**Hand-over after the visit: square media bottle, 30 mL, with a tamper-evident screw cap**

The customer prepares sterile culture media and buffers and ships them to laboratories. They need a clear, single-use square bottle whose cap shows whether it has been opened. Volume is 500,000 a year.

**Filling and use**
- Holds 30 mL with at least 8 mL of air above it, because some lots are frozen.
- Level marks at 10, 20 and 30 mL, good to 10%, still readable after wiping with 70% ethanol.
- Pipettes up to 12 mm in diameter must pass the mouth. Users also pour.
- Stands on a 10 degree slope, full or empty.
- As few materials as possible may touch the medium.
- Empty, with its cap, no more than 18 g: it all becomes laboratory waste.

**What it must fit**
- Trays with 42 mm square pockets. Gripper fingers 1.5 mm thick reach down two opposite sides. Headroom is 70 mm, capped.
- Standard 20-415 neck thread, since some users fit their own closures: neck crest 19.7 mm, neck root 17.6 mm, closure root 20.1 mm, pitch 3.175 mm.
- The capping line tightens to between 0.9 and 1.4 N m.

**Closure**
- No leak at 0.14 bar inside, and it must close again after first use.
- First opening must leave a plain sign, and must do so before the seal lets go. Nothing may come loose in the work cabinet.
- Opened by a gloved hand, without tools.

**Environment**
- Gamma sterilised when packed. Kept and shipped between -40 and +70 C. No steam.

**Our side**
We are a plastics moulder. Our moulds for hollow ware open in two halves and have no moving base insert. There is no labour for finishing or for fitting small parts: what leaves the moulds goes straight to capping.

The designer's answer:

**What the brief really loads**

The liquid weighs little: 30 mL and a 16.5 g bottle make 0.46 N. The hard load is the capping chuck. With friction of 0.2 at thread and rim, 1.4 N m gives 1,400 / (9.3 x 0.254 + 8.55 x 0.2) = about 340 N along the neck. At 0.9 N m it is still about 220 N, while 0.14 bar over the mouth pushes back with only 2.2 N. So the seal depends on fit rather than on clamping force.

The second hard demand is a sequence. On first opening, the sign must appear while the bottle is still sealed.

**A body between the gripper fingers**

The pocket less two fingers leaves 39 mm. I take 38 mm across flats, 38.2 over the level marks. A slimmer body would be easier to grip, but at 30 mm wide the 30 mL column alone is about 42 mm high, and with the 8 mL of air, shoulder and neck the bottle exceeds the 70 mm headroom.

With a 1.3 mm wall and 7.5 mm corners, the inside section is about 1,220 mm², so 10 mL takes 8.2 mm of height. The marks sit at 10.3, 18.5 and 26.7 mm, all on the flat of one face. They are moulded ticks 0.2 mm high, because print could wipe off with ethanol. Shoulder and neck add about 14 mL above the top mark.

A 2 mm wall would be stiffer. Over roughly 6,500 mm² of body skin it adds 0.7 x 6,500 x 0.00127 = 5.8 g, which takes the 16.5 g product past 18 g.

The shoulder falls at 33 degrees, so the upturned bottle drains to the neck. The base is pushed up 2.5 mm in the middle, and the bottle stands on the rim around it. That rim reaches 12.5 mm from the axis towards each flat.

**Clear, cold and sterilised: the bottle's plastic**

HDPE is tough but cloudy. Polystyrene is clear but brittle in the cold. PETG is clear, can be blown, and suits gamma and a wipe with ethanol. It softens in steam, which the brief excludes, but its glass transition near 80 C leaves little in hand at 70 C.

**Blowing a square bottle in two halves**

At this volume a hollow body with a narrow neck is blow moulded. The mould parts across two opposite corners, so all four faces draw. The ticks have sides sloped at 50 degrees so that they release on that diagonal pull. The pinch seam runs under the base along the same diagonal, in a channel 0.4 mm deep that keeps it off the bench.

The push-up is an undercut for two halves that open sideways. I keep it to a 16 mm dome with a 3 mm rounded edge, about 18 mm across at the bench, and strip it while warm.

A blow pin sizes the mouth. The bore is 14.2 mm, with a rounded lead-in from 15 mm at the rim. Outside the seal's seat the neck narrows to 16.8 mm, so a 1.3 mm wall there gives the right bore. The lip flares again to 17.6 mm for pouring.

**Sealing without a liner**

A soft liner in the cap would seal well, but it is another material against the medium and another part to fit. I use a thin ring inside the cap that plugs the bore. It is 0.55 mm thick and leans outward, so it touches only at its rounded crown, about 2.4 mm below the rim, with nearly 0.2 mm of interference on the diameter. Its nose is 13.9 mm across and enters the 15 mm mouth freely.

The cap's stop is a narrow land that bears on the outer 0.5 mm of the rim. At 340 N that is 340 / 27 mm² = 12.6 MPa. The thread has 2.5 turns. Its lead angle is about 3 degrees against a friction angle of 11, so it doesn't unscrew by itself, though the clamping force fades as the plastics creep.

The cap is medical-grade PP: flexible enough for the seal ring and the tamper catches, and usable with gamma in a suitable grade. The thinnest wall over the thread, under a grip flute, is 0.84 mm. If it were that thin all round, 340 N would give 340 / 55 mm² = 6.2 MPa, against a yield near 30.

**A sign of opening that stays on the neck**

A shrink sleeve needs its own operation and comes off as loose scrap. A ratchet ring needs teeth on the bottle, and steep teeth near the parting line don't draw from two halves. A plain round bead does. So a ring hangs under the cap on eight thin bridges and snaps below a 22 mm bead.

Six sloping catches, 0.4 mm thick, reach in to 20.8 mm. They clear the 19.7 mm thread by 0.55 mm a side and lie 0.6 mm a side under the bead. A 20.4 mm collar stands 0.2 mm behind their tips, so that they can't fold inward.

On opening, the sequence is:
1. The cap and ring rise 0.6 mm, about 68 degrees of turn, until the catches butt on the bead.
2. The bridges stretch and tear. Each waist is 0.24 mm², so 8 x 0.24 x 30 MPa = about 58 N.
3. The seal's crown leaves the bore only at about 1.7 mm of rise, which leaves the bridges 1.1 mm in which to break.

The torn ring drops to the shoulder, 1.1 mm below where it first hung, and its catches keep it under the bead.

The ring must also stay clear of the users' own closures. 415 is a tall finish, and its usual closures reach up to about 19 mm below the rim. With only 4 mm of plain neck between thread and bead, the torn ring would stand at 14 mm and touch them. I make the plain neck 10 mm long, and our cap's skirt longer to match. The bridges then tear at 19.1 mm, and the stubs on the dropped ring stand at 19.1 + 1.1 = 20.2 mm.

I estimate 25 N to snap the catches on and 100 N to pull them off. The first must stay below what the bridges bear, the second above it. Both need testing.

**One shot for cap and ring**

Cap and ring are injection moulded together, gated at a boss on top, so there is nothing to fit by hand. The threaded core unscrews while the cavity holds the shell by its 20 flutes, which keeps the torque off the bridges. Two opposed slides form the plain skirt, gap, bridges and windows. The windows' sides flare so that each slide can draw three of them.

The ring fills only through the bridges. That is the price of a single shot, and its thick upper hoop may sink a little.

**From mould to tray**

There are no bought parts. The bottle is held by its flats and filled, and the closure is run on by the torque-limited chuck. In the last turn the seal enters, the catches snap under the bead and the land meets the rim. Samples are tested for leaks and opening torque, then the bottles are packed and irradiated.

**Check against the brief**

- 30 mL plus 8 mL of air: met, about 44 mL to the brim.
- Marks within 10%: met on the drawn shape. Blown wall thickness shifts them, so to be tested on first bottles. Being moulded, they can't wipe off.
- Pocket and fingers: met as moulded, 38.2 mm against 39. Swelling at 70 C is open, as below.
- Headroom: met, 68.1 mm capped.
- 12 mm pipettes: met, 14.2 mm bore.
- 10 degree slope: met. Even with all the weight at the very top, it tips at atan(12.5 / 68.1) = 10.4 degrees.
- Materials touching the medium: met with two, PETG and PP.
- Mass: met as drawn, 16.5 g against 18. Each 0.1 mm of extra body wall adds 0.8 g, so the blown weight must be controlled.
- 20-415 thread: diameters and pitch are as given, but neck and cap are drawn plain at 19.9 mm, so the moulded thread is to be tested with gauges. Usual closures, up to about 19 mm deep, clear the torn ring at 20.2 mm. One with a skirt deeper than about 20 mm would still touch it, so the users' deepest closure is to be measured before either mould is released. The headroom leaves 70 - 68.1 = 1.9 mm.
- Capping torque: at room temperature wall and land hold at 1.4 N m, with 6.2 and 12.6 MPa against PP's 30. The notched inside corners may reach about 25 MPa, an estimate to be tested. At 70 C PP keeps about half its strength, so they would yield unless creep eases the load first. Their 0.35 mm radius must grow, with more room round the lip, which is only 0.4 mm from the cap's wall, or that easing be worked out, before release.
- 0.14 bar and closing again: to be tested.
- Sign before leak: to be tested. It depends on how far the bridges stretch.
- Nothing loose: to be tested. The ring stays captive, but the bridges must break cleanly.
- Gloved opening: to be tested. I expect 0.6 N m to break away after closing at 1.13 N m. In proportion, 1.4 N m gives about 0.74 N m, or 34 N at each of two fingers.
- -40 to +70 C, gamma and ethanol: to be tested, above all the PP in the cold, for which an impact-modified grade must be chosen. At 70 C the cap's load may make the PETG neck creep, and a bottle sealed at 20 C reaches about 0.5 bar from warmed air and vapour. Neck, seal and flats have yet to be worked out for that.
- 500,000 a year, two-half mould, no finishing: the processes suit it, provided that the blowing machine trims the flash at pinch and mouth. That trimming device is still to be specified. The solid threaded neck needs a trial shot, and the push-up must prove that it strips cleanly.

design.py (build123d, millimetres) builds the pieces and their assembly, and ends with product, the parts list, where each made piece names the folder of its shop programs. Its other words: bodies: what moves as one, the first standing still; joints: a tree, each at 0 in the pose drawn; after: joints that move first; holds_by: the pair that keeps a setting, or hand, or load; flexible: thin and springy; stops: copies that meet at the end of a range; order: each copy with the way it comes from, and how far; show: about six seconds of the product at work; comes_out: pulls right out; yearly: how many are made in a year; spec: the ratings, loads, sizes and flows of such a product; lead: screwed in along its way.

FILE: design.py
import math

from build123d import *


# Bottle, heights above the bench
WIDTH, HEIGHT = 38, 66
WALL = 1.3
CORNER_R, HEEL_R, SHOULDER_R, NECK_R = 7.5, 6.5, 6, 1
SHOULDER_Z, SHOULDER_ANGLE = 39.3, 33  # height of the shoulder's cone at the neck's diameter, and its fall
PUSH_UP_D, PUSH_UP_H, PUSH_UP_R = 16, 2.5, 3
DOME_R = (PUSH_UP_D**2 / 4 + PUSH_UP_H**2) / (2 * PUSH_UP_H)
SEAM_ANGLE, SEAM_H, SEAM_R = 45, 0.4, 8  # a shallow channel from corner to corner keeps the pinch seam off the bench
TICK_X, TICK_L, TICK_W, TICK_H = -8.8, 3.2, 0.8, 0.2
TICK_Z = (10.3, 18.5, 26.7)  # the levels of 10, 20 and 30 mL

# Neck finish 20-415, depths below the rim
NECK_CREST, NECK_D, CAP_ROOT, PITCH = 19.7, 17.6, 20.1, 3.175  # a semi-buttress thread with 0.4 of play
THREAD_D = (NECK_CREST + CAP_ROOT) / 2  # both halves are plain, at one size between the neck's crest and the cap's root
THREAD_TOP, THREAD_RAMP, TURNS = 3.4, 0.6, 2.5
THREAD_END = THREAD_TOP + TURNS * PITCH
BORE_D = 14.2  # sized by the blow pin
LIP_DEEP, SEAT_DEEP = 1, 2.7  # a flared pouring lip leads into the seal's seat, which ends above the thread
BEAD_D, BEAD_TOP, BEAD_LAND, BEAD_UNDER, BEAD_R = 22, 22.2, 23.2, 24.2, 0.6  # low enough for users' closures 20 deep
COLLAR_D = 20.4  # under the bead: it backs the catches' tips, so that they can't fold

# Cap shell, depths below the rim likewise
CAP_D, TOP_T, TOP_R, DRAFT = 22, 1.5, 0.8, 1
BOSS_D, BOSS_H = 4.8, 0.6
ARC_R, ARC_W, ARC_H, ARC_START, ARC_SPAN = 9.2, 0.8, 0.3, 20, 60
FLUTES, FLUTE_W, FLUTE_FLOOR, FLUTE_DEEP, FLUTE_END, FLUTE_RAMP = 20, 1.9, 1.4, 0.2, 9.4, 0.8
SKIRT_D, SKIRT_TOP, SKIRT_RAMP, SKIRT_END, SKIRT_R = 23.2, 10.3, 0.8, 18.8, 0.4
HAUNCH_D, HAUNCH_DEEP, INSIDE_R = 18.4, 1, 0.35  # the wall thickens round the lip, where the thread's pull turns into the top
LAND_D, LAND_H = 16.6, 0.2  # a narrow land bears on the outside of the rim, as the stop and the second seal
SEAL_DEEP, SEAL_T, SEAL_LEAN = 2.5, 0.55, 0.2  # the ring leans out, and touches only at its crown
SEAL_NOSE, SEAL_LEAD, SEAL_TIP = 0.6, 0.25, 0.25
SEAL_PRESS = 0.1  # interference at the crown, a side
CAP_TURN = -69  # how the cap stands when it is tight

# Tamper ring, depths likewise. It is moulded in one shot with the shell, and parts from it at the bridges' waists.
RING_D, RING_BORE, RING_TOP, RING_END, RING_R = 25.8, 24, 19.9, 27.7, 0.6
BRIDGES, BRIDGE_ROOT, BRIDGE_STUB, TEAR = 8, 1.3, 0.8, 19.1
BRIDGE_WAIST = 0.5  # eight equal waists tear at about 60 N, before the seal lets go
WINDOWS, WINDOW_TOP, WINDOW_SILL, SILL_W = 6, 21.8, 26.4, 0.6
WINDOW_APEX, WINDOW_FLARE = 9.2, 62  # the sides spread from this radius, so that two slides draw all six
CATCH_GRIP, CATCH_PLAY = 0.6, 0.6  # how far the catches reach under the bead, and lie below it
CATCH_LAND, CATCH_TIP, CATCH_ROOT = 0.3, 0.3, 26.7  # flaps 0.4 thick, which go over the bead at 25 N and hold 100 N
CATCH_TOP = BEAD_UNDER + CATCH_PLAY
CLEAR_D = BEAD_D - 2 * CATCH_GRIP  # one bore for skirt, upper hoop and catches, clear of the thread


def tan(angle):
    return math.tan(math.radians(angle))


def square_body(inset):
    """The body with its shoulder, heel and pushed-up base, so far inside the outer skin."""
    apex = SHOULDER_Z + NECK_D / 2 * tan(SHOULDER_ANGLE) - inset / math.cos(math.radians(SHOULDER_ANGLE))
    with BuildPart() as body:
        with BuildSketch(Plane.XY.offset(inset)):
            RectangleRounded(WIDTH - 2 * inset, WIDTH - 2 * inset, CORNER_R - inset)
        extrude(amount=HEIGHT)
        with BuildSketch(Plane.XZ):
            Polygon((0, 0), (WIDTH, 0), (WIDTH, apex - WIDTH * tan(SHOULDER_ANGLE)), (0, apex), align=None)
        revolve(mode=Mode.INTERSECT)
        shoulder = body.faces().filter_by(GeomType.CONE).edges()
        fillet(shoulder.filter_by(lambda e: e.bounding_box().max.Z < SHOULDER_Z), SHOULDER_R - inset)
        fillet(body.edges().group_by(Axis.Z)[0], HEEL_R - inset)
        with Locations((0, 0, PUSH_UP_H - DOME_R)):
            Sphere(DOME_R + inset, mode=Mode.SUBTRACT)
        base = body.faces().filter_by(Plane.XY).sort_by(Axis.Z)[0]
        fillet(base.inner_wires()[0].edges(), PUSH_UP_R - inset)
        with BuildSketch(Plane.YZ.rotated((0, 0, SEAM_ANGLE))):
            with Locations((0, SEAM_H - SEAM_R)):
                Circle(SEAM_R + inset)
        extrude(amount=WIDTH, both=True, mode=Mode.SUBTRACT)
    return body.part


def bottle_outside():
    """All that the bottle's outer skin encloses: body, collar, bead, neck, thread, lip and ticks."""
    neck, crest, bead, collar, seat = NECK_D / 2, THREAD_D / 2, BEAD_D / 2, COLLAR_D / 2, BORE_D / 2 + WALL
    with BuildPart() as outside:
        add(square_body(0))
        with BuildSketch(Plane.XZ.shift_origin((0, 0, HEIGHT))) as finish:
            Polygon((0, 0), (0, -HEIGHT / 2), (collar, -HEIGHT / 2),
                    (collar, -BEAD_UNDER), (bead, -BEAD_UNDER), (bead, -BEAD_LAND), (neck, -BEAD_TOP),
                    (neck, -THREAD_END - THREAD_RAMP), (crest, -THREAD_END), (crest, -THREAD_TOP),
                    (seat, -SEAT_DEEP), (seat, -LIP_DEEP), (neck, 0), align=None)
            fillet(finish.vertices().group_by(Axis.X)[-1].sort_by(Axis.Y)[-1], BEAD_R)  # leads the catches over the bead
        revolve()
        fillet(outside.edges(Select.LAST).filter_by(GeomType.CIRCLE).sort_by(Axis.Z)[0], NECK_R)
        with BuildSketch(Plane.XZ.offset(WIDTH / 2)):
            with Locations([(TICK_X, z) for z in TICK_Z]):
                Rectangle(TICK_L, TICK_W)
        extrude(amount=TICK_H, taper=50)
    return outside.part


def neck_inside():
    """The rounded lead-in, which follows the lip, then one smooth bore that widens to the throat behind the bead."""
    bore, throat, mouth = BORE_D / 2, COLLAR_D / 2 - WALL, NECK_D / 2 - WALL
    with BuildPart() as inside:
        with BuildSketch(Plane.XZ.shift_origin((0, 0, HEIGHT))) as room:
            Polygon((0, 0), (0, -HEIGHT / 2), (throat, -HEIGHT / 2), (throat, -BEAD_UNDER), (bore, -BEAD_TOP),
                    (bore, -LIP_DEEP), (mouth, 0), align=None)
            fillet(room.vertices().group_by(Axis.X)[1], WALL)
        revolve()
    return inside.part


def make_bottle():
    with BuildPart() as bottle:
        add(bottle_outside())
        add(square_body(WALL), mode=Mode.SUBTRACT)
        add(neck_inside(), mode=Mode.SUBTRACT)
        fillet(bottle.edges(Select.LAST).filter_by(GeomType.CIRCLE).sort_by(Axis.Z)[0], NECK_R + WALL)
    return bottle.part


def bridges(depth, width):
    """One half of every bridge, from its waist to its foot at this depth. They lie in opposite pairs along the slides' pull."""
    clear = CLEAR_D / 2
    with BuildPart() as halves:
        for k in range(-BRIDGES // 4, BRIDGES // 4 + 1):
            y = Vector(clear + BRIDGE_WAIST / 2, 0).rotate(Axis.Z, k * 360 / BRIDGES).Y
            between = 2 * math.sqrt(clear**2 - y**2) + BRIDGE_WAIST if abs(y) < clear else 0
            for z, size in ((-TEAR, BRIDGE_WAIST), (-depth, width)):
                with BuildSketch(Plane((0, y, z))):
                    RectangleRounded(between + size, size, size / 4)
            loft()
        Cylinder(clear, 2 * RING_END, mode=Mode.SUBTRACT)
    return halves.part


def make_cap():
    top, skirt, clear, root, haunch, land = CAP_D / 2, SKIRT_D / 2, CLEAR_D / 2, THREAD_D / 2, HAUNCH_D / 2, LAND_D / 2
    with BuildPart() as cap:
        # Shell
        with BuildSketch(Plane.XZ) as shell:
            Polygon((0, TOP_T), (0, -SKIRT_END), (skirt, -SKIRT_END), (skirt, -SKIRT_TOP - SKIRT_RAMP),
                    (top + (TOP_T + SKIRT_TOP) * tan(DRAFT), -SKIRT_TOP), (top, TOP_T), align=None)
            fillet(shell.vertices().group_by(Axis.Y)[-1].sort_by(Axis.X)[-1], TOP_R)
            fillet(shell.vertices().group_by(Axis.X)[-1], SKIRT_R)
        revolve()

        # Bore with the 20-415 thread, the haunch above it, and the ceiling, which is relieved inside the land
        with BuildSketch(Plane.XZ) as bore:
            Polygon((0, LAND_H), (0, -SKIRT_END), (clear, -SKIRT_END), (clear, -THREAD_END - THREAD_RAMP),
                    (root, -THREAD_END), (root, -THREAD_TOP), (haunch, -HAUNCH_DEEP), (haunch, 0),
                    (land, 0), (land - 2 * LAND_H, LAND_H), align=None)
            fillet(bore.vertices().group_by(Axis.Y)[-2].sort_by(Axis.X)[-1], INSIDE_R)
        revolve(mode=Mode.SUBTRACT)

        # Seal ring, whose crown springs into the seat before the land meets the rim
        crown = BORE_D / 2 + SEAL_PRESS
        foot, nose = crown - SEAL_LEAN, -SEAL_DEEP - SEAL_NOSE
        with BuildSketch(Plane.XZ) as seal:
            Polygon((0, TOP_T / 2), (0, LAND_H), (foot - SEAL_T, LAND_H), (crown - SEAL_LEAD - SEAL_TIP, nose),
                    (crown - SEAL_LEAD, nose), (crown, -SEAL_DEEP), (foot, LAND_H), (land, LAND_H), (land, TOP_T / 2), align=None)
            _, ridge, feet, _ = seal.vertices().group_by(Axis.Y)
            fillet([*ridge, *feet.sort_by(Axis.X)[1:3]], INSIDE_R)
        revolve()
        add(bridges(SKIRT_END, BRIDGE_STUB))

        # Grip flutes
        wall = Plane((top, 0, TOP_T), x_dir=(0, 1, 0), z_dir=(1, 0, tan(DRAFT)))
        with BuildPart(mode=Mode.PRIVATE) as flute:
            with BuildSketch(wall):
                Rectangle(FLUTE_W, 2 * (TOP_T + FLUTE_END))
            with BuildSketch(wall.offset(-FLUTE_DEEP)):
                Rectangle(FLUTE_FLOOR, 2 * (TOP_T + FLUTE_END - FLUTE_RAMP))
            loft()
        with PolarLocations(0, FLUTES):
            add(flute.part, mode=Mode.SUBTRACT)

        # Boss, which takes the gate, and the low raised marks on the top as two plain arcs
        with BuildSketch(Plane.XY.offset(TOP_T)):
            Circle(BOSS_D / 2)
        extrude(amount=BOSS_H, taper=10)
        with BuildSketch(Plane.XY.offset(TOP_T)):
            with PolarLocations(0, 2):
                SlotArc(Edge.make_circle(ARC_R, start_angle=ARC_START, end_angle=ARC_START + ARC_SPAN), ARC_W)
        extrude(amount=ARC_H)
    return cap.part


def in_windows(*section):
    """A section turned about the axis, and kept only in the six flared sectors between the ring's posts."""
    reach = RING_D / 2 - SILL_W - WINDOW_APEX
    side = reach * tan(WINDOW_FLARE)
    with BuildPart() as sectors:
        with BuildSketch(Plane.XZ):
            Polygon(*section, align=None)
        revolve()
        with BuildSketch():
            with PolarLocations(WINDOW_APEX, WINDOWS):
                Polygon((0, 0), (reach, -side), (2 * reach, 0), (reach, side), align=None)
        extrude(amount=-RING_END, mode=Mode.INTERSECT)
    return sectors.part


def catches():
    """Flaps that lean in and up from the lower hoop. The bead spreads them going on, and butts on their tips coming off."""
    tip, root = CLEAR_D / 2, RING_D / 2 - SILL_W
    return in_windows((tip, -CATCH_TOP), (tip, -CATCH_TOP - CATCH_TIP), (RING_BORE / 2, -CATCH_ROOT),
                      (root, -CATCH_ROOT), (root, -CATCH_TOP))


def windows():
    """The openings over the catches, from the sills up to the upper hoop."""
    tip, root, out = CLEAR_D / 2, RING_D / 2 - SILL_W, RING_D / 2 + SILL_W
    return in_windows((tip, -WINDOW_TOP), (tip, -CATCH_TOP), (tip + CATCH_LAND, -CATCH_TOP),
                      (root, -WINDOW_SILL), (out, -WINDOW_SILL - SILL_W / 2), (out, -WINDOW_TOP))


def make_tamper_ring():
    ring, bore, clear = RING_D / 2, RING_BORE / 2, CLEAR_D / 2
    with BuildPart() as band:
        with BuildSketch(Plane.XZ) as hoop:
            Polygon((clear, -RING_TOP), (clear, -WINDOW_TOP), (bore - (RING_END - WINDOW_TOP) * tan(DRAFT), -WINDOW_TOP),
                    (bore, -RING_END), (ring, -RING_END), (ring, -RING_TOP), align=None)
            fillet(hoop.vertices().group_by(Axis.X)[-1].sort_by(Axis.Y)[-1], RING_R)
        revolve()
        add(catches())
        add(windows(), mode=Mode.SUBTRACT)
        add(bridges(RING_TOP, BRIDGE_ROOT))
    return band.part


if __name__ == "__main__":
    assembly = Compound(children=[
        Location() * make_bottle(),  # Bottle-1
        Location((0, 0, HEIGHT), (0, 0, CAP_TURN)) * make_cap(),  # Cap-1
        Location((0, 0, HEIGHT), (0, 0, CAP_TURN)) * make_tamper_ring(),  # Tamper ring-1
    ])

NECK_THREAD = {"male": True, "d": THREAD_D, "pitch": PITCH, "from": [0, 0, HEIGHT - THREAD_END], "to": [0, 0, HEIGHT - THREAD_TOP]}
CAP_THREAD = {"male": False, "d": THREAD_D, "pitch": PITCH, "from": [0, 0, -THREAD_END], "to": [0, 0, -THREAD_TOP]}
FREE, OFF = 360 * TURNS, 360 * 10  # degrees until the thread lets go, and until the cap is clear of the mouth
CAUGHT = 360 * CATCH_PLAY / PITCH  # degrees until the catches butt on the bead, and the bridges begin to tear
DROP = HEIGHT - RING_END - SHOULDER_Z + (RING_BORE - NECK_D) / 2 * tan(SHOULDER_ANGLE)  # the torn ring falls to the shoulder
RIM, GRIP, FLAT = [0, 0, HEIGHT], [CAP_D / 2, 0, HEIGHT - FLUTE_END / 2], [WIDTH / 2, 0, TICK_Z[1]]
CAP_ON_NECK, RING_ON_NECK, RING_ON_CAP = ["Cap-1", "Bottle-1"], ["Tamper ring-1", "Bottle-1"], ["Tamper ring-1", "Cap-1"]
TWIST = {"joint": "unscrew", "grip": "Cap-1", "at": GRIP, "hold": "Bottle-1"}

product = {
    "name": "Square PETG media bottle, 30 mL, with tamper-evident cap",
    "yearly": 500000,
    "pieces": {
        "Bottle": {"folder": "bottle", "material": "PETG", "finish": "clear", "threads": [NECK_THREAD]},
        "Cap": {"folder": "cap", "material": "PP medical", "finish": "#454ea8 plastic", "threads": [CAP_THREAD]},
        "Tamper ring": {"folder": "tamper_ring", "material": "PP medical", "finish": "#454ea8 plastic", "flexible": True},
    },
    "bodies": {"bottle": ["Bottle-1"], "cap": ["Cap-1"], "ring": ["Tamper ring-1"]},
    "joints": [
        {"name": "unscrew", "type": "screw", "on": "bottle", "moves": "cap", "at": RIM, "axis": [0, 0, 1],
         "pitch": PITCH, "range": [0, OFF], "comes_out": True, "holds_by": CAP_ON_NECK},
        # The ring hangs on the bridges until they tear; then it is captive between the bead and the shoulder
        {"name": "ring", "type": "turn-slide", "on": "bottle", "moves": "ring", "at": [0, 0, HEIGHT - CATCH_TOP], "axis": [0, 0, 1],
         "range": [-DROP, CATCH_PLAY], "after": {"unscrew": FREE}, "holds_by": RING_ON_CAP},
    ],
    "stops": [{"joint": "unscrew", "at": 0, "between": CAP_ON_NECK},
              {"joint": "ring.slide", "at": CATCH_PLAY, "between": RING_ON_NECK},
              {"joint": "ring.slide", "at": -DROP, "between": RING_ON_NECK}],
    # The closure leaves its mould as one and is screwed on as one; the catches spring over the bead in the last turn
    "order": [{"put": ["Bottle-1"]},
              {"group": "closure", "steps": [{"put": ["Cap-1"]}, {"put": ["Tamper ring-1"], "from": [0, 0, -1], "travel": 10}]},
              {"put": ["@closure"], "from": [0, 0, 1], "travel": 31, "lead": PITCH, "at": RIM}],
    "show": [{"move": {"unscrew": CAUGHT, "ring.slide": CATCH_PLAY, "ring.turn": CAUGHT}, "seconds": 0.7},
             {"move": {"unscrew": 3 * CAUGHT}, "seconds": 0.7}, {"move": {"ring.slide": -DROP}, "seconds": 0.3},
             {"move": {"unscrew": OFF}, "seconds": 2.2}, {"move": {"unscrew": 0}, "seconds": 2.2}],
    "spec": {
        "size": [WIDTH, WIDTH, HEIGHT + TOP_T + BOSS_H], "grams": 16.5,
        "mates": [["Bottle-1", "20-415 neck"]],
        "wetted": ["Bottle-1", "Cap-1"], "meets": ["water", "ethanol"], "range_c": [-40, 70],
        "flows": [{"of": "water", "bar": 0.14, "in": [0, 0, TICK_Z[1]], "out": [0, 0, HEIGHT + 3],
                   "open": {"unscrew": OFF}, "shut": {"unscrew": 0}, "bore": 13}],
        "acts": [
            {"act": "lift", "mate": "tray", "grip": "Bottle-1", "at": FLAT, "by": ["weight"],
             "curve": [[0, 0], [1, 0.16], [60, 0.16]], "source": "worked"},
            {"act": "screw cap open, first time", **TWIST, "from": 0, "to": FREE, "by": [CAP_ON_NECK, "bridges that tear"],
             "curve": [[0, 0], [3, 600], [15, 150], [CAUGHT, 150], [125, 420], [135, 150], [170, 140], [200, 15], [FREE, 10]],
             "source": "breakaway from the torque table; seal drag and bridges worked"},
            {"act": "lift cap off", "mate": "neck", "grip": "Cap-1", "at": GRIP, "hold": "Bottle-1", "by": ["weight"],
             "curve": [[0, 0], [1, 0.02], [15, 0.02]], "source": "worked"},
            {"act": "lift and pour", "mate": "flask", "grip": "Bottle-1", "at": FLAT, "by": ["weight", "30 mL of liquid"],
             "curve": [[0, 0], [1, 0.44], [100, 0.44], [150, 0.14]], "source": "worked"},
            # By now the ring is off the cap, so only thread, seal and rim resist
            {"act": "screw cap close", **TWIST, "from": FREE, "to": 0, "by": [CAP_ON_NECK],
             "curve": [[FREE, 10], [200, 15], [165, 180], [15, 160], [0, 1130]], "source": "torque table for 20 mm caps; seal drag worked"},
        ],
    },
}
